**Kick-off: benchtop forced-air drying oven**

Laboratories and small workshops need to dry glassware and to bake or cure parts in moving hot air, on an ordinary bench. We plan 1,000 ovens a year. Flammable loads are excluded.

**Load**
- At least 60 litres of load space.
- Two layers of trays, each up to 380 × 300 mm and 12 kg. Tray height adjustable in steps of 90 mm or less.
- The user must see the load with the door shut.

**Heat and air**
- Any set temperature from 40 to 220 °C, held within ±5 °C over the trays at 150 °C.
- Moist air must leave at a rate the user can set, down to shut.
- If the control fails, heating must stop without it.
- Outer surfaces no hotter than 70 °C with the chamber at 220 °C.

**Place and supply**
- Bench space 780 mm wide, 700 mm deep and 750 mm high, everything included except the cord.
- Two people lift it: 60 kg at most, empty.
- Earthed 220 V, 50 Hz socket, 10 A.

**Use**
- The door opens at least 120°, with one hand and no more than 60 N. A careless 130 N pull on the handle must do no damage.
- The chamber sees water vapour daily and is wiped with mild detergent. Trays' supports come out without tools.
- IEC 61010-1 and 61010-2-010 apply.

**Making it**
We are a usual equipment maker: machining, sheet-metal work, welding and coating in house, with outside suppliers for castings, mouldings, forgings, rubber, glass, springs, wire goods, extrusions, pressings and electronics.

## Design

## What the brief really loads

Three things set the design: heat that must stay inside, a hot box that grows inside a cold one, and a bench space that leaves little room for either.

I rate the chamber for 250 °C, above the 220 °C asked. A stainless liner 516 mm wide then grows 516 × 17×10⁻⁶ × 230 = 2.0 mm. Whatever crosses from liner to cabinet needs that freedom.

For the trays I design to 150 N a shelf, a quarter over the brief. At the latch I allow 250 N: the 130 N pull plus 120 N for the seal's push, which must still be measured.

## Where the fan and controls go

The chamber is 464 mm wide, 354 mm deep over its floor and 463 mm high. Beside it on the left stand an air duct, insulation and an electrical bay, 166 mm in all. The control column stands in front of the bay and insulation, and the door beside it.

A fan behind the chamber is the obvious alternative. The same stack would replace the 71 mm now behind the liner and add 95 mm to a depth of 628 mm. With the cord gland still at the back that makes 723 mm, over the 700 allowed. The controls could sit in a band above the door, but with this door even an 87 mm band takes the height from 667 to 754 mm, over 750. The side bay uses width that the brief does give.

## Moving the air

A 152 mm wheel draws chamber air through 30 slots in the left baffle and throws it down the duct. The air passes a heater under the floor and rises through 106 floor slots. Fresh air enters by a tube from below, on the suction side of the fan. Damp air leaves through three 10 mm ports in the roof. A shutter with the same ports closes them in a 60° turn, as the hole centres are then 11.5 mm apart.

With insulation at 0.07 W/mK, 1.28 m² of wall and 36 mm everywhere, the loss at 250 °C is 0.07 × 1.28 × 230 / 0.036 = 570 W, before the window and door edge. A 1,500 W heater leaves some 900 W for those and for warming up. The 1.63 m of 8 mm sheath inside the liner gives about 3.7 W/cm². At an estimated 190 m³/h, still to be measured, the loss at 150 °C cools the air by about 7 °C on its way round, so ±5 °C is within reach.

The motor stays outside the insulation and drives the wheel through a long shaft. Shaft, probe and limiter pass the liner in mica washers that float in pockets, so the holes can have 2 mm of play all round while the washers leave gaps under 0.3 mm.

## A hot box in a cold cabinet

The liner is 0.8 mm stainless steel 304, welded, because it meets vapour and detergent. It stands on four thin stainless legs and a rigid floor slab of ceramic fibre board. Lighter rock wool slabs fill the rest of the space to the 1 mm painted steel cabinet and, on the left, to the bay's partition.

At the mouth, 5 mm separates liner and front frame. A silicone bulb seal clips on the liner's edge and moves with it, while its fin closes the gap behind the frame. The shut door leaves 8.2 mm for an 11 mm bulb, a squeeze of 25%.

The door's stainless inner panel is screwed through slots that point to its middle and allow 1.4 mm of growth. Two 4 mm tempered panes sit in silicone channels, away from bare metal.

## A latch that squeezes but opens lightly

A ball or magnet catch must hold more than the seal's push, 120 N by my allowance. The hand feels only the difference, which shifts as the seal wears, so 60 N is hard to promise. I use a hook instead. A 4 mm pin on a 43 mm arm rises into a keeper's notch. A 12° pull on the lever lowers it 8.9 mm, and 6 mm clears the tooth. The hand works against friction, a return spring and about 0.4 mm of extra squeeze, as the pin moves on an arc.

The keeper is 2.5 mm case-hardening steel on an M8 shank, screwed in or out by whole turns to set the squeeze. A box-section post behind the frame takes its pull to the rails. At 130 N on the lever's tip, the pin that joins lever and arms carries 130 × 90 / 12.5 = 936 N. Over two 2.5 mm cheeks that is 47 MPa, against roughly 110 MPa for conditioned glass-filled nylon at room temperature. On a hot door it is weaker, so the cheeks must still be worked out at the lever's own temperature.

## Shelves without runners

Each shelf is welded 304 wire, resting in notched rails at one of six levels, 78 mm apart. An inner cross bar takes about a third of 150 N over 446 mm: 49 × 446 / 8 = 2,730 N·mm. In 6 mm wire that gives 129 MPa. In 5 mm wire it gives 223 MPa, above the roughly 205 MPa yield of soft 304.

A mere dip in the side wires would let go at a firm pull, with only the hand to hold the shelf level. So a 5 mm wire stop under each side wire meets the rear rail after 29 mm of travel, when the shelf's middle is still 101 mm behind the front rail. The shelf comes out only when its back is lifted 5 mm, for which the notches leave 7 mm.

Plain screws would tie the rails to a screwdriver. Each rail hangs by keyholes on two shouldered studs, which leave it 0.2 mm of play. A thumb screw through a round hole between them keeps a lifted shelf from unhooking the rail.

## Power and protection

Heater, fan and controls take 1,550 W, or 7 A at 220 V, behind a 10 A fuse and a two-pole switch. A solid-state relay pulses the heater. A separate 280 °C limiter with manual reset lies in series, so it cuts the heat even if the relay fails shut. The control board has only 5 V. Bonds join cabinet, partition, liner, column and covers to the cord's earth.

## Processes for a thousand a year

- **Sheet parts:** laser-cut and folded, since the volume is small for press tools. Bends need reliefs and an inside radius of one thickness; the cabinet's large corners are rolled. Slotted floor, partition, washer strip and louvred cover go to the turret punch, which also forms bridges, pockets and louvres.
- **Coating:** the cabinet is powder-coated after welding, the liner passivated.
- **Moulded parts:** lever, housing, window surround and bezel have draft, even walls and cored bosses.
- **Wire, tube and insulation:** cut from stock. Insulation is plain sawn slabs, bored where screws or shafts enter.
- **Bought:** motor, heater, limiter, probe, relay, power supply, display, panes, door seal, feet and fasteners.

## Building it from behind

The welded cabinet lies on its face. Front, right, roof and floor slabs go in, then the liner, which is screwed to its legs. Air tubes and heater follow, then the left and back slabs and the partition. Motor, wheel, baffle, floor and rails come next, then the electrical parts and rear cover. The finished control column is nutted on from the bay before the side cover closes it. The door, seal and keeper are then fitted and set, and the shelves slide in last.

## Check against the brief

- **Load space 60 litres:** met, 76 litres, or 69 between the rails.
- **Trays 380 × 300 mm:** met; 420 mm between rails, shelf 352 mm deep.
- **12 kg a layer:** met by calculation. Spread over the shelf, 12 kg or 118 N gives 101 MPa, and soft 304 yields at about 125 MPa at 220 °C. The 150 N I design to gives 129 MPa, so that full margin holds only cold; thicker cross bars or a harder wire would restore it. To be tested hot.
- **Steps of 90 mm:** met, 78 mm.
- **View of the load:** missed for the upper tray as drawn. The 190 × 245 mm window ends 486 mm above the bench and that tray stands at 482 mm, so its load is hidden. One level lower it shows, but the window must reach higher to serve the upper levels.
- **40 to 220 °C:** 220 °C is met on the heat balance; 40 °C is to be tested, as the fan also warms the air.
- **±5 °C:** to be tested.
- **Adjustable vent:** met, from open to shut in 60°.
- **Independent cut-out:** met by the limiter; its trip is to be tested on each oven.
- **Surfaces at 70 °C:** missed. In a 25 °C room, with 10 W/m²K outside, the cabinet's walls come to 25 + 195 × 0.1 / (0.036 / 0.07 + 0.1) = 57 °C. The front frame, with only 11 mm of wool behind it, is still to be calculated. The door beside the window may reach about 95 °C at full heat, and the roof vent carries the chamber's hot air. Both get warning labels, but the door must also gain a vented outer skin with a third pane, its air gap to be worked out within the 72 mm of depth left. The vent needs a guard that stays under 70 °C and an insulating knob set outside the hot stream, which now rises all round it.
- **Bench space:** met, 694 × 628 × 667 mm over louvres, hinges, lever, gland and vent knob, with the door shut.
- **60 kg:** not shown; the estimate of 56.4 kg is only 6% under. Fibre board throughout would make it 66 kg. Rock wool of 130 kg/m³ instead of 300 fills 56.3 litres and saves 56.3 × 0.17 = 9.6 kg. Door skin, third pane, vent guard and stay together may add 3.6 kg. A flat 1 mm steel skin, cut out for the window, and the pane take 2.2 + 0.6 = 2.8 kg. That leaves 0.8 kg for the skin's edges, the guard and the stay; if they need more, a lighter skin or savings elsewhere must be found. To be checked by weighing.
- **10 A socket:** met, 7 A.
- **Door 120°:** met, 173.5°. There is no stay; the hinges' screw heads meet at the end, so a thrown door strains the hinges. A stay must stop it past 120° but before they meet, and bear the 130 N pull.
- **60 N to open, 130 N pull:** to be tested.
- **Cleaning:** met; the shelves lift out by hand, and each rail lifts off once its thumb screw is out.
- **IEC 61010:** to be tested.
- **1,000 a year:** met by the processes chosen; not costed.

## A hot door without a stay

The model that follows has none of the changes this list still asks for. Door skin, vent and stay hold up release, as people could be burnt or hit.

design.py (build123d, millimetres) builds the pieces and their assembly, and ends with product, the parts list, where each made piece names the folder of its shop programs. Its other words: bodies: what moves as one, the first standing still; joins: how the copies of a body hold; joints: a tree, each at 0 in the pose drawn; after: joints that move first; holds_by: the pair that keeps a setting, or hand, or load; lifts_off: kept on by its weight, or free to be pulled out; stops: copies that meet at the end of a range; springs: their two ends; cables: drawn only; order: each copy with the way it comes from, and how far; show: about six seconds of the product at work; along: threaded on before the wire is fixed; beside: lies by the product; bends: pressed aside as the other moves; carries: the load of its use; yearly: how many are made in a year; spec: the ratings, loads, sizes and flows of such a product; harnesses: wires and cables with their ends, holds and runs, cut to length. Part 1 of 3:

FILE: design.py
"""Benchtop forced-air drying oven, 70 litres, 220 V, 1550 W, to 250 C."""
from itertools import pairwise
from math import cos, radians, sin, tan

from build123d import *


# Cabinet, liner and door panels share one origin, on the floor under the front left corner, with the door shut.
UP, DOWN = Rot(0, 0, 0), Rot(180, 0, 0)
FRONT, REAR = Rot(90, 0, 0), Rot(-90, 0, 0)
LEFT, RIGHT = Rot(0, -90, 0) * Rot(0, 0, -90), Rot(0, 90, 0)

# Stock
T, S, STRAP = 1, 0.8, 1.5  # painted sheet, stainless sheet, brackets
WALL, DRAFT = 2.5, 1
PILOT, CLEAR = 2.7, 4  # ST3.5 screws
SMALL_PILOT, SMALL_CLEAR = 2.3, 3.2  # ST2.9 and 3 mm screws, 3 mm rivets
M4_CLEAR, M8_CLEAR, NUT_H, LOCK_T, RING_T = 4.5, 9, 3.2, 1, 0.8
M3_CLINCH, M4_CLINCH = 4.2, 5.4  # holes for self-clinching nuts

# Cabinet
WIDTH, DEPTH, BOTTOM, TOP, CORNER = 680, 470, 28, 645, 22
SEAM_LOW, SEAM_HIGH, SEAM, SILL_W, LIP, FRAME_LIP = 70, 605, 0.4, 426, 15, 12
LIP_END, ROOF_LIP_X = CORNER + 10, 120  # the partition passes to the left of the roof's lip
FOOT_X, FOOT_Y = (95, 628), (55, 365)
CHANNEL_W, CHANNEL_H, CHANNEL_END = 40, 15, 20
DECK = BOTTOM + T + CHANNEL_H
LEG_X, LEG_W, LEG_L = (148, 596), 18, 30
HATCH_Y, HATCH_Z, HATCH_W, HATCH_H, HATCH_LAP = 235, 340, 390, 480, 18
LOUVRE_L, LOUVRE_W, LOUVRE_H = 60, 10, 5
LOUVRES = [(u, v + 20 * k) for u in (-135, -45, 45, 135) for v in (-145, 80) for k in range(6)]
PARTITION_X, PARTITION_LIP = 74, 20

# Chamber
MID_X, MID_Z = 398, 358
MOUTH_W, MOUTH_H, MOUTH_R, THROAT = 462, 468, 25, 14
GASKET_W, GASKET_H, GASKET_LIP = 15, 11, 2
GASKET_WALL, GASKET_CLIP, GASKET_GRIP, GASKET_FIN, GASKET_GAP = 1.2, 8, 0.2, 8.5, 5
LINER_L, LINER_R, LINER_LOW, LINER_TOP, LINER_BACK = 116, 630, 108, 600, 400
BAFFLE_X, BAFFLE_FRONT, BAFFLE_BACK, BAFFLE_TOP = 166, 45, 374, 572
FLOOR_Z, FLOOR_W, LEDGE_W, LEDGE_H, LEDGE_L = 137, 457, 26, 10, 290
FLOOR_RIB_W, FLOOR_RIB_H, FLOOR_RIB_L, FLOOR_RIB_Y = 14, 16, 404, 215.5
AIR_Y, FAN_Z, PROBE_Z, LIMITER_Z = 211, 430, 537, 170
WALL_SLOT, WALL_SLOT_PITCH, WALL_SLOT_ROWS, WALL_SLOT_Z = (50, 8), (134, 17), 15, 433
FLOOR_SLOT, SILL_SLOT = (35, 5), (25, 3)
FLOOR_SLOTS = [(197 + 42 * k, AIR_Y + v) for k in range(10) for v in (-139, -108, -77, -46, -23, 0, 23, 46, 77, 108, 139)
               if k != 1 or abs(v) not in (77, 108)]
SILL_SLOTS = [(194 + 78 * k, 123) for k in range(6)]
SHROUD_X, SHROUD_W, SHROUD_H, EYE = 146, 208, 264, 90
WHEEL_X, WHEEL_D, BLADES, BLADE_ROOT, BLADE_TIP, BLADE_H = 121, 152, 8, 40, 70, 21
SHAFT_D, HUB_D, HUB_L, SPIGOT_D, SET_SCREW_Z, WASHER_D = 8, 20, 14, 14, 8, 24
FLAT, BITE = SHAFT_D / 2 - 0.5, 0.04  # the set screw bites into the shaft's flat
STEM_D, GROWTH, SOCKET_D = 5, 4, 28  # play for the hot liner's growth; room for the heater nuts' socket
RETAINER_W, POCKET_D, POCKET_H, WASHER_Z = 44, WASHER_D + GROWTH, 1.2, (FAN_Z, PROBE_Z, LIMITER_Z)
HEATER_D, HEATER_PITCH, HEATER_END, HEATER_TAB_X = 8, 70, 500, 56
HEATER_Z = LINER_LOW + LEDGE_H + HEATER_D / 2
HEATER_Y = [AIR_Y + HEATER_PITCH * k for k in (-1.5, -0.5, 0.5, 1.5)]
WOOL_BACK, WOOL_RIGHT, WOOL_RELIEF = DEPTH - 2 * T, LINER_R + 9, 12

# Shelves
RAIL_W, RAIL_FOOT, RAIL_LOW, RAIL_TOP, RAIL_Y = 22, 20, 146, 570, (65, 335)
NOTCH_X, NOTCH_W, NOTCH_H, NOTCH_LIP = 5, 12, 19, 4
RAIL_STUD_D, RAIL_STUD_HEAD, RAIL_PLAY = 5, 8, 0.2
KEYHOLE_W, KEYHOLE_D, KEYHOLE_DROP = 5.4, 9, 9
LEVELS = [155 + 78 * k for k in range(6)]
ROD_D, RIB_D, RIBS, RIB_PITCH = 6, 3, 20, 21.5
SHELF_W, SHELF_D, SHELF_Y, SIDE_PITCH, CROSS_PITCH = 450, 352, 195, 446, 115
KINK_R, KINK = 9, [(18, 15)]  # length and slope of the side wire's nose
STOP_D, STOP_L = 5, 8  # under each side wire, below the last cross bar
SHELF_IN, SHELF_OUT = 2, SHELF_Y + 1.5 * CROSS_PITCH - STOP_D / 2 - RAIL_Y[1] - T

# Vents
VENT_X, VENT_Y = 239, 215
TUBE_D, FLANGE_D, FLANGE_H, SHUTTER_D, PORT_D, PORT_R = 38, 80, 4, 44, 10, 11.5
KNOB_D, KNOB_NECK, KNOB_H, KNOB_STUD = 10, 7, 16, 15
EXHAUST_L, ROOF_HOLE = 48, 44
VENT_SPRING_D, VENT_SPRING_WIRE, VENT_SPRING_L = 6.5, 0.6, 6.5
INLET_X, INLET_Y, INLET_W, INLET_H, INLET_L = 157, 281, 15, 30, 276  # fresh air goes up to the suction side of the fan
INLET_TOP = WALL_SLOT_Z - SHROUD_H / 2 - 0.5

# Door
DOOR_L, DOOR_IN, DOOR_OUT, DOOR_LIP, DOOR_OPEN, DOOR_MOST = 117, -9, -50, 31, 105.5, 173.5
DOOR_W, DOOR_H = WIDTH - DOOR_L, TOP - SEAM_LOW
DOOR_X, DOOR_Z = DOOR_L + DOOR_W / 2, SEAM_LOW + DOOR_H / 2
PANEL_W, PANEL_H, PANEL_SLOT, PANEL_SLIP = 532, 540, 3.6, 1.4
WINDOW_W, WINDOW_H, WINDOW_Z = 190, 245, 364
LAP, PANE_T, SEAL_T, SPACER_T = 10, 4, 2, 20
PANE_W, PANE_H = WINDOW_W + 2 * LAP, WINDOW_H + 2 * LAP
SEAL_GAP, SEAL_WALL = 0.8 * SEAL_T, 1.2  # squeezed by 20% over its beads
SEAL_HALF = [(u, PANE_T / 2 + v) for u, v in ((SEAL_T, SEAL_WALL), (-3, SEAL_WALL), (-3.5, SEAL_T), (-4.5, SEAL_T), (-5, SEAL_WALL),
                                              (-LAP, SEAL_WALL), (-LAP, 0), (0, 0))]
SEAL_SECTION = SEAL_HALF + [(u, -v) for u, v in SEAL_HALF[::-1]]
GLAZING_W, GLAZING_H, BAR_FLANGE = PANE_W + 2 * SEAL_T, PANE_H + 2 * SEAL_T, 20
GLAZING_T = SPACER_T + 2 * PANE_T + 4 * SEAL_GAP
END_LIP, DOOR_WOOL_T, LATCH_RELIEF = 36, 36, 74
SURROUND_L, SURROUND_R, SURROUND_LOW, SURROUND_TOP, SURROUND_T = 125, 533, 187, 521, 9
HINGE_X, HINGE_Y, HINGE_Z = 684.1, -4.5, (132, 582)
LEAF_T, LEAF_W, LEAF_H, KNUCKLE, KNUCKLE_R, LEAF_HOLE, LEAF_SLOT = 2, 26, 50, 12, 4.1, 19, 7.5
PLATE_W, PLATE_H, PLATE_T, PLATE_PITCH = 14, 44, 5, 30
WOOL_FRONT = HINGE_Y + LEAF_HOLE + PLATE_W / 2
PLUG_X, PLUG_W, PLUG_H = 671, 9, 14

# Latch; the outlines of lever and housing are (outward, upward) from the pivot
LATCH_X, LATCH_Z, PIVOT_Y, LEVER_SWING = 143, 380, -74, 12
KEEPER_T, KEEPER_L, KEEPER_H, KEEPER_Z, KEEPER_TOOTH, KEEPER_NOTCH = 2.5, 41, 24, 388, 8, 13
HOUSING_W, LEVER_W, FORK_W, ARM_T, ARM_H, PIN_D, PIVOT_L = 32, 20, 14.2, 3, 11, 4, 28
SHANK_D, SHANK_L, SHANK_Y, KEEPER_HEEL = 8, 25, -15.5, -7  # the keeper screws in or out by two turns
POST_X, POST_W, POST_L = 88.5, 25, SEAM_HIGH - SEAM_LOW - 4 * T
POST_SIDE, ANCHOR_H, ANCHOR_T = POST_X + POST_W / 2, 30, 6
BACKING_W, BACKING_H, BACKING_T, KEEPER_SLOT = 46, 110, 2, 11
ARM_L = -PIVOT_Y - KEEPER_L + KEEPER_TOOTH + PIN_D / 2
HOUSING_BACK, HOUSING_TOP = PIVOT_Y - DOOR_OUT + SURROUND_T, 29
LEVER_FACE, LEVER_BACK = [(11.5, 12.5), (33, -23), (50, -58), (58, -90)], [(51.5, -92), (40.5, -58), (25.5, -28)]
LEVER_HUB = [(17, -22), (-2.5, -21.5), (-6, -2), (-6, 4), (9.5, 12.6)]
DRIVE_PIN, DRIVE_D = (6, -11), 4
SPRING_UP, SPRING_SEAT, SPRING_D, SPRING_WIRE = 8.5, 9, 6, 1
SPRING_L = SPRING_SEAT - HOUSING_BACK
FORK_DROP = (DOOR_OUT + T - PIVOT_Y) * tan(radians(LEVER_SWING)) + ARM_H / 2 / cos(radians(LEVER_SWING))

# Control column
COLUMN_W, COLUMN_LIP, CAP_LIP = 115, 40, 70
COLUMN_X = COLUMN_W / 2
BEZEL_W, BEZEL_H, BEZEL_T, BEZEL_WALL, BEZEL_Z = 87, 146, 5, 2, 490
SCREEN_W, SCREEN_H = 52, 88
KEY_X, KEY_V, KEY_W = (-30, -19, -8, 3, 19, 30), -61, 8.5
OVERLAY_W, OVERLAY_H, OVERLAY_R, OVERLAY_T = 83, 142, 2, 0.25
BOARD_W, BOARD_H, BOARD_T, BOARD_SINK, CLAMP_H = 78, 138, 1.6, 7.2, 5.5
BOARD_HOLES = [(u, v) for u in (-34, 34) for v in (-48, 60)]
DISPLAY_POSTS = [(u, v) for u in (-24, 24) for v in (-45, 45)]
HEADER_V, HEADER_PITCH, KEY_SWITCH_H, DISPLAY_GAP = 44, 2.54, 12, 4
SUPPLY_X, SUPPLY_Z, SUPPLY_L, SUPPLY_PITCH = 32, 400, 60, 72
ROCKER_Z, ROCKER_W, ROCKER_H, COLUMN_SLOT_Z = 157, 19, 22, 106

# Electrical bay, as (y, z) on the partition
RELAY, BLOCK, CAPACITOR, BOND = (100, 222), (320, 235), (350, FAN_Z), (410, 130)
SINK_W, SINK_H, SINK_L, SINK_BASE, FIN_T, FIN_PITCH, RELAY_PITCH = 110, 30, 120, 5, 2, 9, 47.6
SINK_HOLES = [(u, v) for u in (-18, 18) for v in (-50, 50)]
AIR_GAP = 19  # heat sink and capacitor stand off the warm partition
RELAY_OUT = AIR_GAP + SINK_BASE
BRACKET_W, BRACKET_H, BRACKET_L = 104, 25, 450
TRUNK_Z, BRIDGE_L, BRIDGE_W, BRIDGE_H = 300, 22, 6, 3
BRIDGES = [(y, TRUNK_Z, 0) for y in (300, 250, 150, 75)] + [(75, PROBE_Z, 0), (168, 175, 90)]
WIRE_X, BUSH_D, GLAND_Z, FUSE_Z, EARTH_Y, EARTH_Z = 36, 22, 170, 240, (330, 385, 110), 115
LINER_BOND, LINER_STUD_L, RING_Z = (365, 130), 55, T + LOCK_T + NUT_H


def grid(xs, ys, zs, way):
    return [Pos(x, y, z) * way for x in xs for y in ys for z in zs]


def about(middle, pitch, count=2):
    return [middle + pitch * (k - (count - 1) / 2) for k in range(count)]


def bay(y, z, out=0):
    return Pos(PARTITION_X - out, y, z) * LEFT


# Places of sub-assemblies
DOOR = Pos(HINGE_X, HINGE_Y) * Rot(0, 0, DOOR_OPEN) * Pos(-HINGE_X, -HINGE_Y)
HANDLE = Pos(LATCH_X, PIVOT_Y, LATCH_Z) * Rot(0, 0, -90)
GLAZING = Pos(MID_X, DOOR_IN - GLAZING_T / 2, WINDOW_Z) * FRONT
DOOR_WOOL_X = (DOOR_L + T + S, *about(MID_X, GLAZING_W + 2 * T), WIDTH - 7)
DOOR_WOOL_Z = (SEAM_LOW + END_LIP, *about(WINDOW_Z, GLAZING_H + 2 * T), TOP - END_LIP)
HATCH = Pos(0, HATCH_Y, HATCH_Z) * LEFT
BEZEL = Pos(COLUMN_X, DOOR_OUT, BEZEL_Z) * FRONT
BOARD = BEZEL * Pos(0, 0, -BOARD_SINK) * Rot(0, 180, 0)
ROCKER = Pos(COLUMN_X, DOOR_OUT, ROCKER_Z) * FRONT
WHEEL = Pos(WHEEL_X, AIR_Y, FAN_Z) * RIGHT
WASHERS = grid([LINER_L - S], [AIR_Y], WASHER_Z, LEFT)
SUPPLY = Pos(SUPPLY_X, 0, SUPPLY_Z) * FRONT
TIE_MOUNTS = grid([T], [21], (340, 480), RIGHT)
EXHAUST, INLET = Pos(VENT_X, VENT_Y, TOP), Pos(INLET_X, INLET_Y, INLET_TOP - INLET_L / 2)
JAMB_X, JAMB_Z = MID_X - MOUTH_W / 2 - GASKET_FIN - SEAM, (SEAM_LOW + T, *about(KEEPER_Z, ANCHOR_H), SEAM_HIGH - T)
RAILS = grid([BAFFLE_X], RAIL_Y, [0], UP) + grid([LINER_R], RAIL_Y, [0], Rot(0, 0, 180))
SHELVES = grid([MID_X], [SHELF_Y], (LEVELS[1], LEVELS[4]), UP)
HINGES = grid([HINGE_X], [HINGE_Y], HINGE_Z, UP)
FEET = grid(FOOT_X, FOOT_Y, [BOTTOM], UP)
BUSHES = grid([WIRE_X], [0], (TRUNK_Z, PROBE_Z), FRONT)
GLAND, FUSE = grid([WIRE_X], [DEPTH + T], (GLAND_Z, FUSE_Z), REAR)
HEATER_ENDS = grid([LINER_L - S], HEATER_Y[::3], [HEATER_Z], LEFT)
MAINS_PLUG = Pos(500, DEPTH + 250)
CORD_LOOP = [(x, DEPTH + y, 4) for x, y in ((150, 250), (110, 205), (150, 160), (500, 160), (545, 115), (500, 70), (200, 80))]
# Earth studs: three in the base, then partition, rear cover, column, side cover and liner
STUDS = grid([WIRE_X], EARTH_Y, [BOTTOM], UP) + [bay(*BOND, -T), Pos(WIRE_X, DEPTH + T, EARTH_Z) * FRONT,
                                                 Pos(WIRE_X + 6, -T, SEAM_LOW + 16) * REAR, Pos(-T, 70, 150) * RIGHT, bay(*LINER_BOND, T)]
TIES = [bay(y, z) * Rot(0, 0, turn) for y, z, turn in BRIDGES]

# Places of screw heads; the holes are made from the same lists
SHELL_SCREWS = grid((8, WIDTH - 8), [DEPTH + T], about(345, 240, 3), REAR) + grid(about(390, 320), [DEPTH + T], (BOTTOM + 8, TOP - 8), REAR)
PARTITION_SCREWS = [p for y, way in ((0, FRONT), (DEPTH + T, REAR)) for p in grid([PARTITION_X - 12], [y], (215, *about(FAN_Z, 70)), way)]
HATCH_SCREWS = grid([-T], about(HATCH_Y, HATCH_W + HATCH_LAP), about(HATCH_Z, 220, 3), LEFT)
COLUMN_STUDS = grid((24, 60), [-T], [SEAM_LOW + COLUMN_LIP - 8], REAR) + grid((32, 46), [-T], [TOP - CAP_LIP + 8], REAR)
LINER_SCREWS = grid(LEG_X, FOOT_Y, [LINER_LOW], UP)
BAFFLE_SCREWS = grid([LINER_L + S], (BAFFLE_FRONT - 10, BAFFLE_BACK + 10), about(MID_Z, 340), RIGHT)
FLOOR_SCREWS = grid([LINER_R - 18], about(AIR_Y, 258), [FLOOR_Z], UP)
RAIL_HOLES = grid([0], [-12], about(357, 176, 3), RIGHT)
RAIL_SCREWS = [rail * hole for rail in RAILS for hole in RAIL_HOLES]
RAIL_STUDS = [rail * hole for rail in RAILS for hole in RAIL_HOLES[::2]]
RAIL_LOCKS = [rail * RAIL_HOLES[1] for rail in RAILS]
FLANGE_HOLES = [Rot(0, 0, 80 + 120 * k) * Pos(FLANGE_D / 2 - 5, 0, S) for k in range(3)]
VENT_SCREWS = [EXHAUST * hole for hole in FLANGE_HOLES]
MOTOR_SCREWS = [bay(y, z, STRAP + 2) for y in about(AIR_Y, 78) for z in about(FAN_Z, 78)]
BAY_SCREWS = [bay(y, z, 2) for middle, z, pitch in ((AIR_Y, PROBE_Z, 28), (AIR_Y, LIMITER_Z, 52), (*BLOCK, 50)) for y in about(middle, pitch)]
STANDOFFS = [bay(*RELAY, AIR_GAP) * Pos(hole) for hole in SINK_HOLES] + [bay(CAPACITOR[0] + 22, FAN_Z, AIR_GAP)]
SUPPLY_SCREWS = [SUPPLY * Pos(0, v, 2) for v in about(0, SUPPLY_PITCH)]
RELAY_SCREWS = [bay(RELAY[0], z, RELAY_OUT + 3) for z in about(RELAY[1], RELAY_PITCH)]
HINGE_SCREW_Z = [z for middle in HINGE_Z for z in about(middle, PLATE_PITCH)]
POST_SCREWS, DOOR_SCREWS = (grid([WIDTH + LEAF_T], [HINGE_Y + way * LEAF_HOLE], HINGE_SCREW_Z, RIGHT) for way in (1, -1))
KEEPER = Pos(LATCH_X, 0, KEEPER_Z)
PANEL_X, PANEL_Z = about(DOOR_X, 172, 4), about(DOOR_Z, 131, 5)
PANEL_SCREWS = grid(PANEL_X[::3], [DOOR_IN + S], PANEL_Z, REAR) + grid(PANEL_X[1:3], [DOOR_IN + S], PANEL_Z[::4], REAR)
RIVET_X, RIVET_Z = about(MID_X, 118, 3), about(WINDOW_Z, 97, 4)
RIVETS = grid(RIVET_X[::2], [DOOR_IN + S], RIVET_Z, REAR) + grid([MID_X], [DOOR_IN + S], RIVET_Z[::3], REAR)
SURROUND_SCREWS = grid(about(340, 176, 3), [DOOR_OUT + T], (SURROUND_LOW + 14, SURROUND_TOP - 14), REAR)
HOUSING_SCREW_UP = (-15.5, 21.5)
HOUSING_SCREWS = grid([LATCH_X], [DOOR_OUT + T + BACKING_T], [LATCH_Z + up for up in HOUSING_SCREW_UP], REAR)

ON_BASE = (Align.CENTER, Align.CENTER, Align.MIN)
CUT = Mode.SUBTRACT


# Features that many pieces share

def front(y):
    return Plane.XZ.offset(-y)


def side(x):
    return Plane.YZ.offset(x)


def level(z):
    return Plane.XY.offset(z)


def holes(places, d, depth=8):
    with Locations(places):
        Hole(d / 2, depth)


def block(xs, ys, zs, mode=Mode.ADD):
    with Locations((sum(xs) / 2, sum(ys) / 2, sum(zs) / 2)):
        Box(*(abs(b - a) for a, b in (xs, ys, zs)), mode=mode)


def disc(d, low, high, mode=Mode.ADD):
    with Locations((0, 0, low)):
        Cylinder(d / 2, high - low, align=ON_BASE, mode=mode)


def boss(d, root, tip, mode=Mode.ADD):
    """A round boss or cored hole along z, d at its root, with draft."""
    with Locations(Pos(0, 0, root) * (UP if tip > root else DOWN)):
        Cone(d / 2, d / 2 - abs(tip - root) * tan(radians(DRAFT)), abs(tip - root), align=ON_BASE, mode=mode)


def pad(plane, middle, w, h, r, height, mode=Mode.ADD, blend=0):
    """A rounded pad or pocket, with draft; blend rounds its far edge."""
    with BuildPart(mode=Mode.PRIVATE) as body:
        with BuildSketch(plane), Locations(middle):
            RectangleRounded(w, h, r)
        extrude(amount=height, taper=DRAFT)
        if blend:
            fillet(body.edges().group_by(Axis(plane.origin, plane.z_dir))[-1], blend)
    add(body.part, mode=mode)


def fold(plane, points, t, length, radius=None):
    """Sheet folded square along the points, its metal on their left; the inside radius is one thickness unless given."""
    radius, line = radius or t, [Vector(p) for p in points]
    normals = [Vector(), *((b - a).normalized().rotate(Axis.Z, 90) for a, b in pairwise(line)), Vector()]
    back = [p + (a + b) * t for p, (a, b) in zip(line, pairwise(normals))]
    with BuildSketch(plane) as section:
        Polygon(*line, *back[::-1], align=None)
        for k in range(1, len(line) - 1):
            outside, inside = (line[k], back[k]) if normals[k].cross(normals[k + 1]).Z > 0 else (back[k], line[k])
            fillet(section.vertices().sort_by_distance(inside)[0], radius)
            fillet(section.vertices().sort_by_distance(outside)[0], radius + t)
    extrude(section.sketch, amount=length, dir=plane.z_dir)


def mouth(offset):
    with Locations((MID_X, MID_Z)):
        RectangleRounded(MOUTH_W + 2 * offset, MOUTH_H + 2 * offset, MOUTH_R + offset)


def rear_lip(plane, length):
    """A lip for the rear cover, with reliefs; the plane's x runs rearward along the skin, its y inward."""
    with Locations(plane):
        block((-3 * T, 0), (0, T), (-STRAP, length + STRAP), CUT)
    fold(plane, [(-4 * T, 0), (0, 0), (0, LIP)], T, length)


def duct_holes(heater):
    """The ways from the bay into the duct."""
    for places, d in (([(AIR_Y, FAN_Z)], SHAFT_D + GROWTH), ([(y, HEATER_Z) for y in HEATER_Y[::3]], heater),
                      ([(AIR_Y, PROBE_Z), (AIR_Y, LIMITER_Z)], STEM_D + GROWTH)):
        holes([bay(*p) for p in places], d, LINER_L - PARTITION_X + 1)


def inlet_hole(play):
    block(about(INLET_X, INLET_W + play), about(INLET_Y, INLET_H + play), (0, INLET_TOP), CUT)


# Cabinet

def make_shell():
    with BuildPart() as shell:
        fold(front(DEPTH), [(WIDTH, SEAM_LOW), (WIDTH, TOP), (0, TOP), (0, SEAM_LOW)], T, DEPTH, CORNER - T)
        low, high, end = SEAM_LOW + 10, TOP - LIP_END, WIDTH - LIP_END
        rear_lip(Plane((WIDTH, DEPTH, low), (0, 1, 0), (0, 0, 1)), high - low)
        rear_lip(Plane((0, DEPTH, high), (0, 1, 0), (0, 0, -1)), high - low)
        rear_lip(Plane((end, DEPTH, TOP), (0, 1, 0), (-1, 0, 0)), end - ROOF_LIP_X)
        with BuildSketch(side(0)), Locations((HATCH_Y, HATCH_Z)):
            RectangleRounded(HATCH_W, HATCH_H, 10)
        extrude(amount=T, mode=CUT)
        holes([EXHAUST], ROOF_HOLE)
        holes(SHELL_SCREWS + HATCH_SCREWS, PILOT)
        holes(VENT_SCREWS, SMALL_PILOT)
        holes(POST_SCREWS, M4_CLEAR)
    return shell.part


def make_base():
    with BuildPart() as base:
        fold(front(DEPTH), [(0, SEAM_LOW), (0, BOTTOM), (WIDTH, BOTTOM), (WIDTH, SEAM_LOW)], T, DEPTH, CORNER - T)
        rear_lip(Plane((LIP_END, DEPTH, BOTTOM), (0, 1, 0), (1, 0, 0)), WIDTH - 2 * LIP_END)
        inlet_hole(GROWTH)
        holes(FEET, M8_CLEAR)
        holes(STUDS[:3], 4)
        holes(SHELL_SCREWS, PILOT)
    return base.part


def make_front_rail():
    with BuildPart() as rail:
        fold(side(T - WIDTH / 2), [(0, TOP - T - SEAM_HIGH), (0, 0), (LIP, 0)], T, WIDTH - 2 * T)
        fillet(rail.edges().filter_by(Axis.Y).group_by(Axis.Z)[-1], CORNER - T)
    return rail.part


def make_front_frame():
    with BuildPart() as frame:
        fold(side(T), [(FRAME_LIP, SEAM_HIGH), (0, SEAM_HIGH), (0, SEAM_LOW), (FRAME_LIP, SEAM_LOW)], T, WIDTH - 2 * T)
        with BuildSketch(front(FRAME_LIP)):
            mouth(GASKET_GAP)
            with Locations((MID_X, SEAM_LOW)):
                Rectangle(SILL_W + 0.2, MOUTH_H)
            with Locations([(PLUG_X, z) for z in HINGE_Z]):
                SlotOverall(PLUG_H, PLUG_W, rotation=90)
                with GridLocations(0, 26, 1, 2):
                    Circle(1.3)
        extrude(amount=FRAME_LIP, mode=CUT)
        holes(BUSHES, BUSH_D)
        holes([STUDS[5]], 12)
        holes([KEEPER * FRONT], M8_CLEAR)
        holes(COLUMN_STUDS, 5)
        holes(PARTITION_SCREWS, CLEAR)
        holes(SUPPLY_SCREWS, PILOT)
    return frame.part


def make_sill():
    with BuildPart() as sill:
        fold(side(MID_X - SILL_W / 2), [(0, MID_Z), (0, SEAM_LOW), (FRAME_LIP, SEAM_LOW)], T, SILL_W)
        with BuildSketch(front(T)):
            mouth(GASKET_GAP)
        extrude(amount=T, mode=CUT)
    return sill.part


def make_base_channel():
    with BuildPart() as channel:
        half, left, right = CHANNEL_W / 2, FOOT_X[0] - CHANNEL_END, FOOT_X[1] + CHANNEL_END
        fold(side(left), [(-half, CHANNEL_H), (-half, 0), (half, 0), (half, CHANNEL_H)], STRAP, right - left)
        holes([(x, 0) for x in FOOT_X], M8_CLEAR)
    return channel.part


def make_liner_leg():
    with BuildPart() as leg:
        half, high = LEG_W / 2, LINER_LOW - S - BOTTOM - T - STRAP
        fold(side(-half), [(LEG_L / 2, high), (-LEG_L / 2, high), (-LEG_L / 2, 0), (LEG_L / 2, 0)], STRAP, LEG_W)
        holes([(0, 0, high)], PILOT)
    return leg.part


def make_nut_plate():
    with BuildPart() as plate:
        with BuildSketch():
            RectangleRounded(PLATE_W, PLATE_H, 2)
        extrude(amount=PLATE_T)
        holes([(0, v) for v in about(0, PLATE_PITCH)], 4)
    return plate.part


def make_partition():
    arch = [(-BRIDGE_L / 2, 0), (BRIDGE_H - BRIDGE_L / 2, BRIDGE_H), (BRIDGE_L / 2 - BRIDGE_H, BRIDGE_H), (BRIDGE_L / 2, 0)]
    with BuildPart() as partition:
        tip, back, low, high = PARTITION_X - PARTITION_LIP, PARTITION_X + T, SEAM_LOW + 40, SEAM_HIGH - 10
        fold(level(DECK + 2 * T), [(tip, T), (back, T), (back, DEPTH), (tip, DEPTH)], T, TOP - 6 * T - DECK)
        for flange in ([(back - LIP, DECK), (back, DECK), (back, low)], [(back, high), (back, TOP - 2 * T), (back - LIP, TOP - 2 * T)]):
            fold(front(DEPTH - LIP_END), flange, T, DEPTH - 2 * LIP_END)
        for zs in ((BOTTOM, low), (high, TOP)):
            block((tip, back), (0, LIP + T), zs, CUT)
        for place in TIES:  # bridges for cable ties
            with Locations(place):
                Box(BRIDGE_L, BRIDGE_W, 2 * T, mode=CUT)
            with BuildSketch(Plane(place * FRONT)):
                Polygon(*[(u, v - T) for u, v in arch], *arch[::-1], align=None)
            extrude(amount=BRIDGE_W / 2, both=True)
        duct_holes(SOCKET_D)
        holes(PARTITION_SCREWS + BAY_SCREWS, PILOT)
        holes(MOTOR_SCREWS, M4_CLINCH)
        holes(STANDOFFS, 7.1, AIR_GAP + T)
        holes([STUDS[3]], 4)
        holes([STUDS[7]], 9)
    return partition.part


def make_motor_bracket():
    """A channel across the partition: the motor's lowest mode on it is about twice its speed."""
    with BuildPart() as bracket:
        (low, high), tip = about(FAN_Z, BRACKET_W), PARTITION_X - BRACKET_H
        fold(front((DEPTH + BRACKET_L) / 2), [(tip, low), (PARTITION_X, low), (PARTITION_X, high), (tip, high)], STRAP, BRACKET_L)
        holes([bay(AIR_Y, FAN_Z), STANDOFFS[-1]], SHAFT_D + GROWTH, AIR_GAP)
        holes(MOTOR_SCREWS, M4_CLEAR)
    return bracket.part


def make_rear_cover():
    with BuildPart() as cover:
        with BuildSketch(front(DEPTH + T)), Locations((WIDTH / 2, (BOTTOM + TOP) / 2)):
            RectangleRounded(WIDTH, TOP - BOTTOM, CORNER)
        extrude(amount=T)
        holes(SHELL_SCREWS + PARTITION_SCREWS, CLEAR)
        holes([GLAND], 16.4)
        holes([FUSE], 12.4)
        holes([STUDS[4]], 4)
    return cover.part


def make_side_cover():
    with BuildPart() as hood:
        with BuildSketch(Plane.YZ):
            Polygon((-LOUVRE_W / 2, 0), (LOUVRE_W / 2, 0), (-LOUVRE_W / 2, LOUVRE_H), align=None)
        extrude(amount=LOUVRE_L / 2, both=True)
        with BuildSketch(Plane.XZ):
            Trapezoid(LOUVRE_L, LOUVRE_H, 45, align=(Align.CENTER, Align.MIN))
        extrude(amount=LOUVRE_W, both=True, mode=Mode.INTERSECT)
    with BuildPart() as cover:
        Box(HATCH_W + 2 * HATCH_LAP, HATCH_H + 2 * HATCH_LAP, T, align=ON_BASE)
        with Locations([(u, v, T) for u, v in LOUVRES]):
            add(hood.part)
        with Locations(LOUVRES):
            add(hood.part, mode=CUT)
        holes([HATCH.inverse() * p for p in HATCH_SCREWS], CLEAR)
        holes([HATCH.inverse() * STUDS[6]], 4)
        holes([HATCH.inverse() * bay(AIR_Y, LIMITER_Z, PARTITION_X)], 9)  # for the cut-out's reset button
    return cover.part


# Liner and air duct

def make_liner_tub():
    with BuildPart() as tub:
        left, low = LINER_L - S, LINER_LOW - S
        fold(front(LINER_BACK), [(left, LINER_TOP), (left, low), (LINER_R + S, low)], S, LINER_BACK - THROAT)
        duct_holes(12.5)
        inlet_hole(SEAM)
        holes(LINER_SCREWS, CLEAR)
        holes(BAFFLE_SCREWS, M4_CLINCH)
    return tub.part


def make_liner_hood():
    with BuildPart() as hood:
        right, top = LINER_R + S, LINER_TOP + S
        fold(front(LINER_BACK), [(right, LINER_LOW), (right, top), (LINER_L - S, top)], S, LINER_BACK - THROAT)
        holes([(VENT_X, VENT_Y, top)], TUBE_D + SEAM)
        holes(RAIL_SCREWS, M3_CLINCH)
    return hood.part


def make_liner_back():
    with BuildPart() as plate:
        block((LINER_L - S, LINER_R + S), (LINER_BACK, LINER_BACK + S), (LINER_LOW - S, LINER_TOP + S))
    return plate.part


def make_liner_front():
    with BuildPart() as plate:
        block((LINER_L - S, LINER_R + 8), (THROAT - S, THROAT), (LINER_LOW - S, LINER_TOP + S))
        with BuildSketch(front(THROAT)):
            mouth(0)
        extrude(amount=S, mode=CUT)
    return plate.part


def make_throat():
    with BuildPart() as throat:
        u, v = MOUTH_W / 2, MOUTH_H / 2
        fold(level(-THROAT), [(SEAM / 2, -v), (u, -v), (u, v), (-u, v), (-u, -v), (-SEAM / 2, -v)], S, THROAT, MOUTH_R - S)
    return throat.part


def make_baffle():
    with BuildPart() as baffle:
        near, far, low, top = BAFFLE_FRONT, BAFFLE_BACK, LINER_LOW + 0.5, BAFFLE_TOP - 2 * S
        hat = [(LINER_L + S, near - 18), (LINER_L + S, near), (BAFFLE_X, near), (BAFFLE_X, far), (LINER_L + S, far), (LINER_L + S, far + 18)]
        fold(level(low), hat, S, top - low)
        block((BAFFLE_X - 3, BAFFLE_X), (near, far), (low, FLOOR_Z), CUT)
        fold(front(far - 2 * S), [(BAFFLE_X, top - 5), (BAFFLE_X, BAFFLE_TOP), (LINER_L + 0.5, BAFFLE_TOP)], S, far - near - 4 * S)
        fold(front(far - 6), [(BAFFLE_X + 14, FLOOR_Z - S), (BAFFLE_X, FLOOR_Z - S), (BAFFLE_X, FLOOR_Z + 5)], S, far - near - 12)
        with BuildSketch(side(BAFFLE_X)):
            with Locations((AIR_Y, WALL_SLOT_Z)), GridLocations(*WALL_SLOT_PITCH, 2, WALL_SLOT_ROWS):
                Rectangle(*WALL_SLOT)
            with Locations((AIR_Y, PROBE_Z)):
                SlotOverall(18, 10, rotation=90)
        extrude(amount=-S, mode=CUT)
        holes(BAFFLE_SCREWS, 5)
        holes(RAIL_SCREWS, M3_CLINCH)
    return baffle.part


def make_fan_shroud():
    with BuildPart() as shroud:
        u, v, deep = SHROUD_W / 2, SHROUD_H / 2, SHROUD_X - BAFFLE_X + S
        fold(front(v - 2 * S), [(u, deep), (u, 0), (-u, 0), (-u, deep)], S, SHROUD_H - 4 * S)
        fold(side(2 * S - u), [(v, deep), (v, 0), (-v, 0), (-v, deep)], S, SHROUD_W - 4 * S)
        holes([(0, FAN_Z - WALL_SLOT_Z)], EYE)
        holes([(0, PROBE_Z - WALL_SLOT_Z)], STEM_D + GROWTH)
        block(about(AIR_Y - INLET_Y, INLET_H - 2 * T), (-v, S - v), (deep, SHROUD_X - INLET_X + INLET_W / 2 - T), CUT)  # over the inlet's mouth
    return shroud.part


def make_floor_plate():
    with BuildPart() as plate:
        left, back = MID_X - FLOOR_W / 2, LINER_BACK - 1
        fold(side(left), [(back, LINER_LOW), (back, FLOOR_Z), (BAFFLE_FRONT, FLOOR_Z), (BAFFLE_FRONT, LINER_LOW)], S, FLOOR_W)
        block((left, left + 10), (back - 7, back), (LINER_LOW, FLOOR_Z), CUT)
        block((left, left + 5), (BAFFLE_BACK - 6, back), (FLOOR_Z - S, FLOOR_Z), CUT)
        fold(front(back - 7), [(left + 5, FLOOR_Z), (left, FLOOR_Z), (left, LINER_LOW)], S, back - 7 - BAFFLE_BACK)  # a foot that shuts the duct
        with BuildSketch(level(FLOOR_Z)), Locations(FLOOR_SLOTS):
            SlotOverall(*FLOOR_SLOT)
        extrude(amount=-S, mode=CUT)
        with BuildSketch(front(BAFFLE_FRONT)), Locations(SILL_SLOTS):
            SlotOverall(*SILL_SLOT)
        extrude(amount=-S, mode=CUT)
        holes(FLOOR_SCREWS, 5)
    return plate.part


def make_floor_rib():
    """Keeps a loaded floor plate off the heater."""
    with BuildPart() as rib:
        fold(side(-FLOOR_RIB_L / 2), [(FLOOR_RIB_W, 0), (0, 0), (0, -FLOOR_RIB_H)], S, FLOOR_RIB_L)
    return rib.part


def make_ledge():
    """One carries the floor plate, one the heater."""
    with BuildPart() as ledge:
        fold(front(LEDGE_L / 2), [(0, LEDGE_H), (0, 0), (LEDGE_W, 0)], S, LEDGE_L)
        holes([(LINER_R - p.position.X, p.position.Y - AIR_Y) for p in FLOOR_SCREWS], M4_CLINCH)
    return ledge.part


def make_blower_wheel():
    with BuildPart() as blade:
        fold(side(BLADE_ROOT), [(-3 * T, 0), (0, 0), (0, BLADE_H)], T, BLADE_TIP - BLADE_ROOT)
    with BuildPart() as wheel:
        with BuildSketch():
            Circle(WHEEL_D / 2)
            Circle(SPIGOT_D / 2 + 0.05, mode=CUT)
            with PolarLocations(0, BLADES), Locations((BLADE_ROOT - STRAP, -3 * T)):
                Rectangle(BLADE_ROOT, BLADE_H + 3 * T, align=Align.MIN, mode=CUT)
        extrude(amount=T)
        with PolarLocations(0, BLADES):
            add(blade.part)
    return wheel.part


def make_wheel_ring():
    """Ties the blades' free edges against their centrifugal force."""
    return tube(WHEEL_D, EYE, T)


def make_wheel_hub():
    with BuildPart() as hub:
        disc(HUB_D, T, HUB_L)
        chamfer(hub.edges().sort_by(Axis.Z)[-1], 0.5)
        disc(SPIGOT_D, -T, T)
        Hole(SHAFT_D / 2)
        holes([Pos(HUB_D / 2, 0, SET_SCREW_Z) * RIGHT], 4)
    return hub.part


# Shelves

def make_shelf_rail():
    with BuildPart() as rail:
        fold(level(RAIL_LOW), [(RAIL_W, 0), (0, 0), (0, -RAIL_FOOT)], T, RAIL_TOP - RAIL_LOW)
        with BuildSketch(front(0)), Locations([(NOTCH_X, z) for z in LEVELS]):
            Rectangle(NOTCH_W, NOTCH_H, align=Align.MIN)
            with Locations((0, NOTCH_LIP)):
                Rectangle(RAIL_W, NOTCH_H - NOTCH_LIP, align=Align.MIN)
        extrude(amount=T, mode=CUT)
        with BuildSketch(Plane.YZ), Locations([(p.position.Y, p.position.Z) for p in RAIL_HOLES[::2]]):  # keyholes: it lifts off its studs
            with Locations((0, (RAIL_STUD_D - KEYHOLE_DROP) / 2)):
                SlotOverall(KEYHOLE_DROP, KEYHOLE_W, rotation=90)
            with Locations((0, -KEYHOLE_DROP)):
                Circle(KEYHOLE_D / 2)
        extrude(amount=T, mode=CUT)
        holes(RAIL_HOLES[1:2], CLEAR)  # for the thumb screw that locks it
    return rail.part


def rod(d, length):
    with BuildPart() as wire:
        Cylinder(d / 2, length)
    return wire.part


def side_wire():
    """Behind the last cross bar the wire rises to a nose that rides into the notches."""
    points = [Vector(-SHELF_D / 2, 0), Vector(SHELF_D / 2 + 8.8, 0)]
    for length, slope in KINK:
        points.append(points[-1] + Vector(length, 0).rotate(Axis.Z, slope))
    return points


def make_shelf_side():
    with BuildPart() as wire:
        with BuildLine(Plane.YZ):
            FilletPolyline(*[(p.X, p.Y) for p in side_wire()], radius=KINK_R)
        with BuildSketch(front(-SHELF_D / 2)):
            Circle(ROD_D / 2)
        sweep()
    return wire.part


def make_shelf_bar():
    """Lies on top of the side wires, so that it passes through the rails' notches."""
    return rod(ROD_D, SHELF_W)


def make_shelf_rib():
    return rod(RIB_D, SHELF_D)


def make_shelf_stop():
    """Meets the rear rail below its notch, until the shelf's back is lifted."""
    return rod(STOP_D, STOP_L)


# Vents

def tube(d, bore, length):
    with BuildPart() as ring:
        disc(d, 0, length)
        Hole(bore / 2)
    return ring.part


def make_exhaust_tube():
    return tube(TUBE_D, TUBE_D - 2 * T, EXHAUST_L)


def make_inlet_tube():
    return box_tube(INLET_H, INLET_W, T, INLET_L)


def make_washer_retainer():
    """A strip on the liner, with a pocket in which each mica washer floats."""
    with BuildPart() as strip:
        block(about(0, RETAINER_W), (LIMITER_Z - RETAINER_W / 2, PROBE_Z + RETAINER_W / 2), (0, S))
        for face, mode in ((S, Mode.ADD), (0, CUT)):
            with Locations([(0, z, face) for z in WASHER_Z]):
                Cone(POCKET_D / 2 + POCKET_H, POCKET_D / 2, POCKET_H, align=ON_BASE, mode=mode)
        holes([(0, z) for z in WASHER_Z], SHAFT_D + GROWTH)
    return strip.part


def make_shaft_washer():
    return tube(WASHER_D, SHAFT_D + 0.5, T)


def make_stem_washer():
    return tube(WASHER_D, STEM_D + 0.3, T)


def ports():
    with PolarLocations(PORT_R, 3):
        Hole(PORT_D / 2)
    Hole(2.1)


def make_vent_flange():
    with BuildPart() as flange:
        under = [(0, FLANGE_H - S), (SHUTTER_D / 2 + 1, FLANGE_H - S), (FLANGE_D / 2 - 9, 0), (FLANGE_D / 2, 0)]
        with BuildSketch(Plane.XZ):
            Polygon(*under, *[(r, z + S) for r, z in under[::-1]], align=None)
        revolve()
        ports()
        holes(FLANGE_HOLES, SMALL_CLEAR)
    return flange.part


def make_shutter():
    with BuildPart() as shutter:
        disc(SHUTTER_D, 0, STRAP)
        ports()
    return shutter.part


def make_vent_knob():
    with BuildPart() as knob:
        with BuildSketch(Plane.XZ) as section:
            Polygon((0, -KNOB_STUD), (1.5, -KNOB_STUD), (2, 0.5 - KNOB_STUD), (2, 0), (KNOB_NECK / 2, 0), (KNOB_NECK / 2, KNOB_H - 9),
                    (KNOB_D / 2, KNOB_H - 6), (KNOB_D / 2, KNOB_H), (0, KNOB_H), align=None)
            fillet(section.vertices().sort_by_distance((KNOB_D / 2, KNOB_H))[0], KNOB_D / 2 - 1)
        revolve()
    return knob.part


def make_vent_spring():
    return tube(VENT_SPRING_D, VENT_SPRING_D - 2 * VENT_SPRING_WIRE, VENT_SPRING_L)



def make_roof_wool():
    with BuildPart() as wool:
        block((LINER_L - T, WOOL_RIGHT), (LIP + T, DEPTH - 10), (LINER_TOP + S, TOP - 3 * T))
        holes([EXHAUST], TUBE_D, EXHAUST_L)
        holes(VENT_SCREWS, WOOL_RELIEF, 10)
    return wool.part


def make_floor_wool():
    """A rigid slab: it carries the liner, which the legs locate."""
    with BuildPart() as wool:
        block((LINER_L - T, WOOL_RIGHT), (LIP + T, WOOL_BACK), (DECK, LINER_LOW - S))
        holes([INLET], INLET_H + 6, INLET_L)
        holes(LINER_SCREWS, LEG_L + 8, LINER_LOW)
    return wool.part


def make_left_wool():
    with BuildPart() as wool:
        block((PARTITION_X + T, LINER_L - 2 * S - POCKET_H), (POST_W + 2 * T, DEPTH), (DECK, TOP - 3 * T))
        duct_holes(SOCKET_D)
        holes([STUDS[7]], 6, LINER_STUD_L)
        holes(MOTOR_SCREWS + BAY_SCREWS + BAFFLE_SCREWS, WOOL_RELIEF, 12)
    return wool.part


def make_right_wool():
    with BuildPart() as wool:
        block((WOOL_RIGHT, WIDTH - T - SEAM), (WOOL_FRONT, WOOL_BACK), (BOTTOM + CORNER, TOP - CORNER))
    return wool.part


def make_back_wool():
    with BuildPart() as wool:
        block((LINER_L - T, WOOL_RIGHT), (LINER_BACK + S, DEPTH), (LINER_LOW - S, LINER_TOP + S))
    return wool.part


def front_wool(xs, zs, ys=(2 * T, THROAT - S)):
    """Four strips lie round the mouth, between the frame and the liner's front."""
    with BuildPart() as wool:
        block(xs, ys, zs)
        holes(POST_SCREWS, 8, 12)
    return wool.part


def make_lower_jamb_wool():
    return front_wool((POST_SIDE, JAMB_X), JAMB_Z[:2])


def make_upper_jamb_wool():
    return front_wool((POST_SIDE, JAMB_X), JAMB_Z[2:])


def make_right_jamb_wool():
    return front_wool((WOOL_RIGHT, WIDTH - T - PLATE_T), JAMB_Z[::3], (3 * T, WOOL_FRONT))


def make_sill_wool():
    return front_wool((JAMB_X, WOOL_RIGHT), (JAMB_Z[0], MID_Z - MOUTH_H / 2 - GASKET_FIN - SEAM))


def door_wool(xs, zs):
    """Four slabs lie round the window, bored for rivets, screws and latch."""
    with BuildPart() as wool:
        block(xs, (DOOR_IN - T - DOOR_WOOL_T, DOOR_IN - T), zs)
        holes(RIVETS + PANEL_SCREWS, WOOL_RELIEF, 10)
        holes([Pos(LATCH_X, 0, LATCH_Z) * REAR], LATCH_RELIEF, -DOOR_OUT)
    return wool.part


def make_latch_wool():
    return door_wool(DOOR_WOOL_X[:2], DOOR_WOOL_Z[::3])


def make_hinge_wool():
    return door_wool(DOOR_WOOL_X[2:], DOOR_WOOL_Z[::3])


def make_lower_door_wool():
    return door_wool(DOOR_WOOL_X[1:3], DOOR_WOOL_Z[:2])


def make_upper_door_wool():
    return door_wool(DOOR_WOOL_X[1:3], DOOR_WOOL_Z[2:])


# Door

def door_openings(y, t):
    """The window, and the slot that the keeper enters."""
    with BuildSketch(front(y + t)) as window, Locations((MID_X, WINDOW_Z)):
        RectangleRounded(WINDOW_W, WINDOW_H, 3)
    extrude(window.sketch, amount=t, mode=CUT)
    block(about(LATCH_X, KEEPER_SLOT), about(DOOR_IN, 4), about(KEEPER_Z, KEEPER_H + 14), CUT)


def make_door_pan():
    with BuildPart() as pan:
        left, right, low, top = DOOR_L, WIDTH, SEAM_LOW, TOP
        across = [(left + DOOR_LIP, DOOR_IN), (left, DOOR_IN), (left, DOOR_OUT), (right, DOOR_OUT), (right, DOOR_IN), (right - DOOR_LIP, DOOR_IN)]
        fold(level(low + 2 * T), across, T, DOOR_H - 4 * T)
        for x in (left, right - T):  # laps that close the corners
            block((x, x + T), (DOOR_OUT + 3 * T, DOOR_IN - 3 * T), (low, top))
        fold(side(left + 2 * T), [(DOOR_IN, top), (DOOR_OUT, top), (DOOR_OUT, low), (DOOR_IN, low)], T, DOOR_W - 4 * T)
        door_openings(DOOR_OUT, T)
        block(about(LATCH_X, FORK_W + 1), about(DOOR_OUT, 4), (LATCH_Z - FORK_DROP, LATCH_Z + ARM_H / 2), CUT)  # its ends stop the latch
        block(about(LATCH_X, KEEPER_SLOT), about(DOOR_IN, 4), (LATCH_Z + HOUSING_SCREW_UP[0] - 3.5, KEEPER_Z), CUT)  # room for the driver
        holes(SURROUND_SCREWS, SMALL_CLEAR)
        holes(HOUSING_SCREWS, CLEAR)
        holes(DOOR_SCREWS, M4_CLEAR)
        holes(PANEL_SCREWS, SMALL_PILOT)
    return pan.part


def make_door_lip():
    with BuildPart() as lip:
        length = DOOR_W - 2 * DOOR_LIP - 2 * SEAM
        fold(side(-length / 2), [(-LIP, T - END_LIP), (0, T - END_LIP), (0, 0), (-LIP, 0)], T, length)
        holes(grid([x - DOOR_X for x in PANEL_X[1:3]], [0], [PANEL_Z[-1] - TOP + T], REAR), SMALL_PILOT)
    return lip.part


def make_inner_panel():
    with BuildPart() as panel:
        with BuildSketch(front(DOOR_IN + S)), Locations((DOOR_X, DOOR_Z)):
            RectangleRounded(PANEL_W, PANEL_H, 2)
        extrude(amount=S)
        door_openings(DOOR_IN, S)
        holes(RIVETS, SMALL_CLEAR)
        with BuildSketch(front(DOOR_IN + S)):  # the slots point to the middle, from which the hot panel grows
            for place in PANEL_SCREWS:
                at = Vector(place.position.X, place.position.Z)
                SlotCenterPoint(at, at + (at - Vector(DOOR_X, DOOR_Z)).normalized() * PANEL_SLIP, PANEL_SLOT)
        extrude(amount=S, mode=CUT)
    return panel.part


def glazing_bar(turn, half, length, ears=0):
    """A Z-section that clamps the panes to the inner panel; it stays clear of the outer skin."""
    with BuildPart() as bar:
        zed = [(half - LAP - SEAL_T, GLAZING_T), (half, GLAZING_T), (half, 0), (half + BAR_FLANGE, 0)]
        fold(Plane(Rot(0, 0, turn) * front(length / 2).location), zed, S, length)
        if ears:
            block((half + 3, half + BAR_FLANGE), about(0, length + 2 * ears), (0, S))
        holes([(p.position.X - MID_X, p.position.Z - WINDOW_Z) for p in RIVETS], SMALL_CLEAR)
    return bar.part


def make_long_glazing_bar():
    return glazing_bar(0, GLAZING_W / 2, GLAZING_H, BAR_FLANGE)


def make_short_glazing_bar():
    return glazing_bar(90, GLAZING_H / 2, WINDOW_W - 2)


def edge_seal(length):
    """A mitred length of beaded channel round the pane's edge."""
    with BuildPart() as seal:
        tip, root = length / 2 - LAP, length / 2 + SEAL_T
        with BuildSketch(Plane.YZ):
            Polygon(*SEAL_SECTION, align=None)
        extrude(amount=root, both=True)
        with BuildSketch():
            Polygon((-tip, -LAP), (tip, -LAP), (root, SEAL_T), (-root, SEAL_T), align=None)
        extrude(amount=LAP, both=True, mode=Mode.INTERSECT)
    return seal.part


def make_long_seal():
    return edge_seal(PANE_H)


def make_short_seal():
    return edge_seal(PANE_W)


def box_tube(w, h, wall, length):
    with BuildPart() as bar:
        with BuildSketch(Plane.YZ):
            RectangleRounded(w, h, 2 * wall)
            RectangleRounded(w - 2 * wall, h - 2 * wall, wall, mode=CUT)
        extrude(amount=length / 2, both=True)
    return bar.part


def make_long_spacer():
    return box_tube(LAP, SPACER_T, T, GLAZING_H - 0.2)


def make_short_spacer():
    return box_tube(LAP, SPACER_T, T, GLAZING_W - 0.2 - 2 * LAP)


def make_surround():
    with BuildPart() as surround:
        middle = ((SURROUND_L + SURROUND_R) / 2 - MID_X, (SURROUND_LOW + SURROUND_TOP) / 2 - WINDOW_Z)
        w, h, under = SURROUND_R - SURROUND_L, SURROUND_TOP - SURROUND_LOW, SURROUND_T - 3
        pad(Plane.XY, middle, w, h, 4, SURROUND_T, blend=1)
        pad(Plane.XY, middle, w - 2 * WALL, h - 2 * WALL, 1.5, under, CUT, 0.8)
        pad(level(under), (0, 0), WINDOW_W + 2 * WALL, WINDOW_H + 2 * WALL, 5.5, -under)
        pad(level(SURROUND_T), (0, 0), WINDOW_W, WINDOW_H, 3, -SURROUND_T, CUT)
        with Locations([(p.position.X - MID_X, p.position.Z - WINDOW_Z) for p in SURROUND_SCREWS]):
            boss(6.5, under, 0)
            boss(2.6, 0, under + 1.6, CUT)
        u, v = LATCH_X - MID_X, LATCH_Z - WINDOW_Z
        with Locations([(u, v + up) for up in HOUSING_SCREW_UP]):
            boss(7.5, under, 0)
            boss(CLEAR + 0.3, 0, SURROUND_T, CUT)
        pad(Plane.XY, (u, v - 2.5), FORK_W + 2, ARM_H + 6, 0.5, SURROUND_T, CUT)
        with Locations((u, v + SPRING_UP)):
            boss(SPRING_D - 2.4, SURROUND_T, SURROUND_T + 3)
    return surround.part


def leaf(knuckles, turn):
    """The frame leaf's slots set the door's height, the door leaf's its squeeze on the gasket."""
    with BuildPart() as part:
        block((-KNUCKLE_R, LEAF_T - KNUCKLE_R), (KNUCKLE_R + 0.5, LEAF_W), about(0, LEAF_H))
        for low, high in knuckles:
            with BuildSketch(level(low)):
                Circle(KNUCKLE_R)
                Circle(KNUCKLE_R - LEAF_T, mode=CUT)
                Rectangle(LEAF_W, LEAF_W, align=(Align.MAX, Align.MIN), mode=CUT)
                with Locations((-KNUCKLE_R, 0)):
                    Rectangle(LEAF_T, LEAF_W, align=Align.MIN)
            extrude(amount=high - low)
        with BuildSketch(side(-KNUCKLE_R)), Locations([(LEAF_HOLE, z) for z in about(0, PLATE_PITCH)]):
            SlotOverall(LEAF_SLOT, M4_CLEAR, rotation=turn)
        extrude(amount=LEAF_T, mode=CUT)
    return part.part


def make_frame_leaf():
    return leaf([(-LEAF_H / 2, KNUCKLE - LEAF_H / 2), (LEAF_H / 2 - KNUCKLE, LEAF_H / 2)], 90)

def make_door_leaf():
    return leaf([about(0, LEAF_H - 2 * KNUCKLE - SEAM)], 0)


# Latch

def make_keeper():
    """A flat hook, forked at its heel for the threaded shank."""
    with BuildPart() as keeper:
        low, tooth = -KEEPER_H / 2, KEEPER_TOOTH - KEEPER_L
        with BuildSketch(Plane.YZ) as outline:
            Polygon((-KEEPER_L, low + 8), (tooth - 1, low), (KEEPER_HEEL, low), (KEEPER_HEEL, -low), (-KEEPER_L, -low), align=None)
            fillet(outline.vertices().group_by(Axis.Y)[-1], 3)
            with Locations((tooth + KEEPER_NOTCH / 2, low)):
                SlotOverall(36, KEEPER_NOTCH, rotation=90, mode=CUT)
            with Locations((SHANK_Y + SHANK_L / 2, 0)):
                Rectangle(SHANK_L, SHANK_D + 0.1, mode=CUT)
        extrude(amount=KEEPER_T / 2, both=True)
    return keeper.part


def make_keeper_plate():
    with BuildPart() as plate:
        block((POST_SIDE - LATCH_X, 1.5 * SHANK_D), about(0, ANCHOR_H), (0, ANCHOR_T))
        Hole(SHANK_D / 2)
    return plate.part


def make_latch_post():
    """Carries the keeper's pull from the thin frame into the rails."""
    return box_tube(POST_W, POST_W, STRAP, POST_L)


def make_handle_plate():
    """Spreads the handle's moment over the door skin."""
    with BuildPart() as plate:
        Box(BACKING_W, BACKING_H, BACKING_T, align=ON_BASE)
        block(about(0, FORK_W + 2), (-FORK_DROP - 0.8, ARM_H / 2 + 0.8), (0, BACKING_T), CUT)
        holes([(0, up) for up in HOUSING_SCREW_UP], CLEAR)
    return plate.part
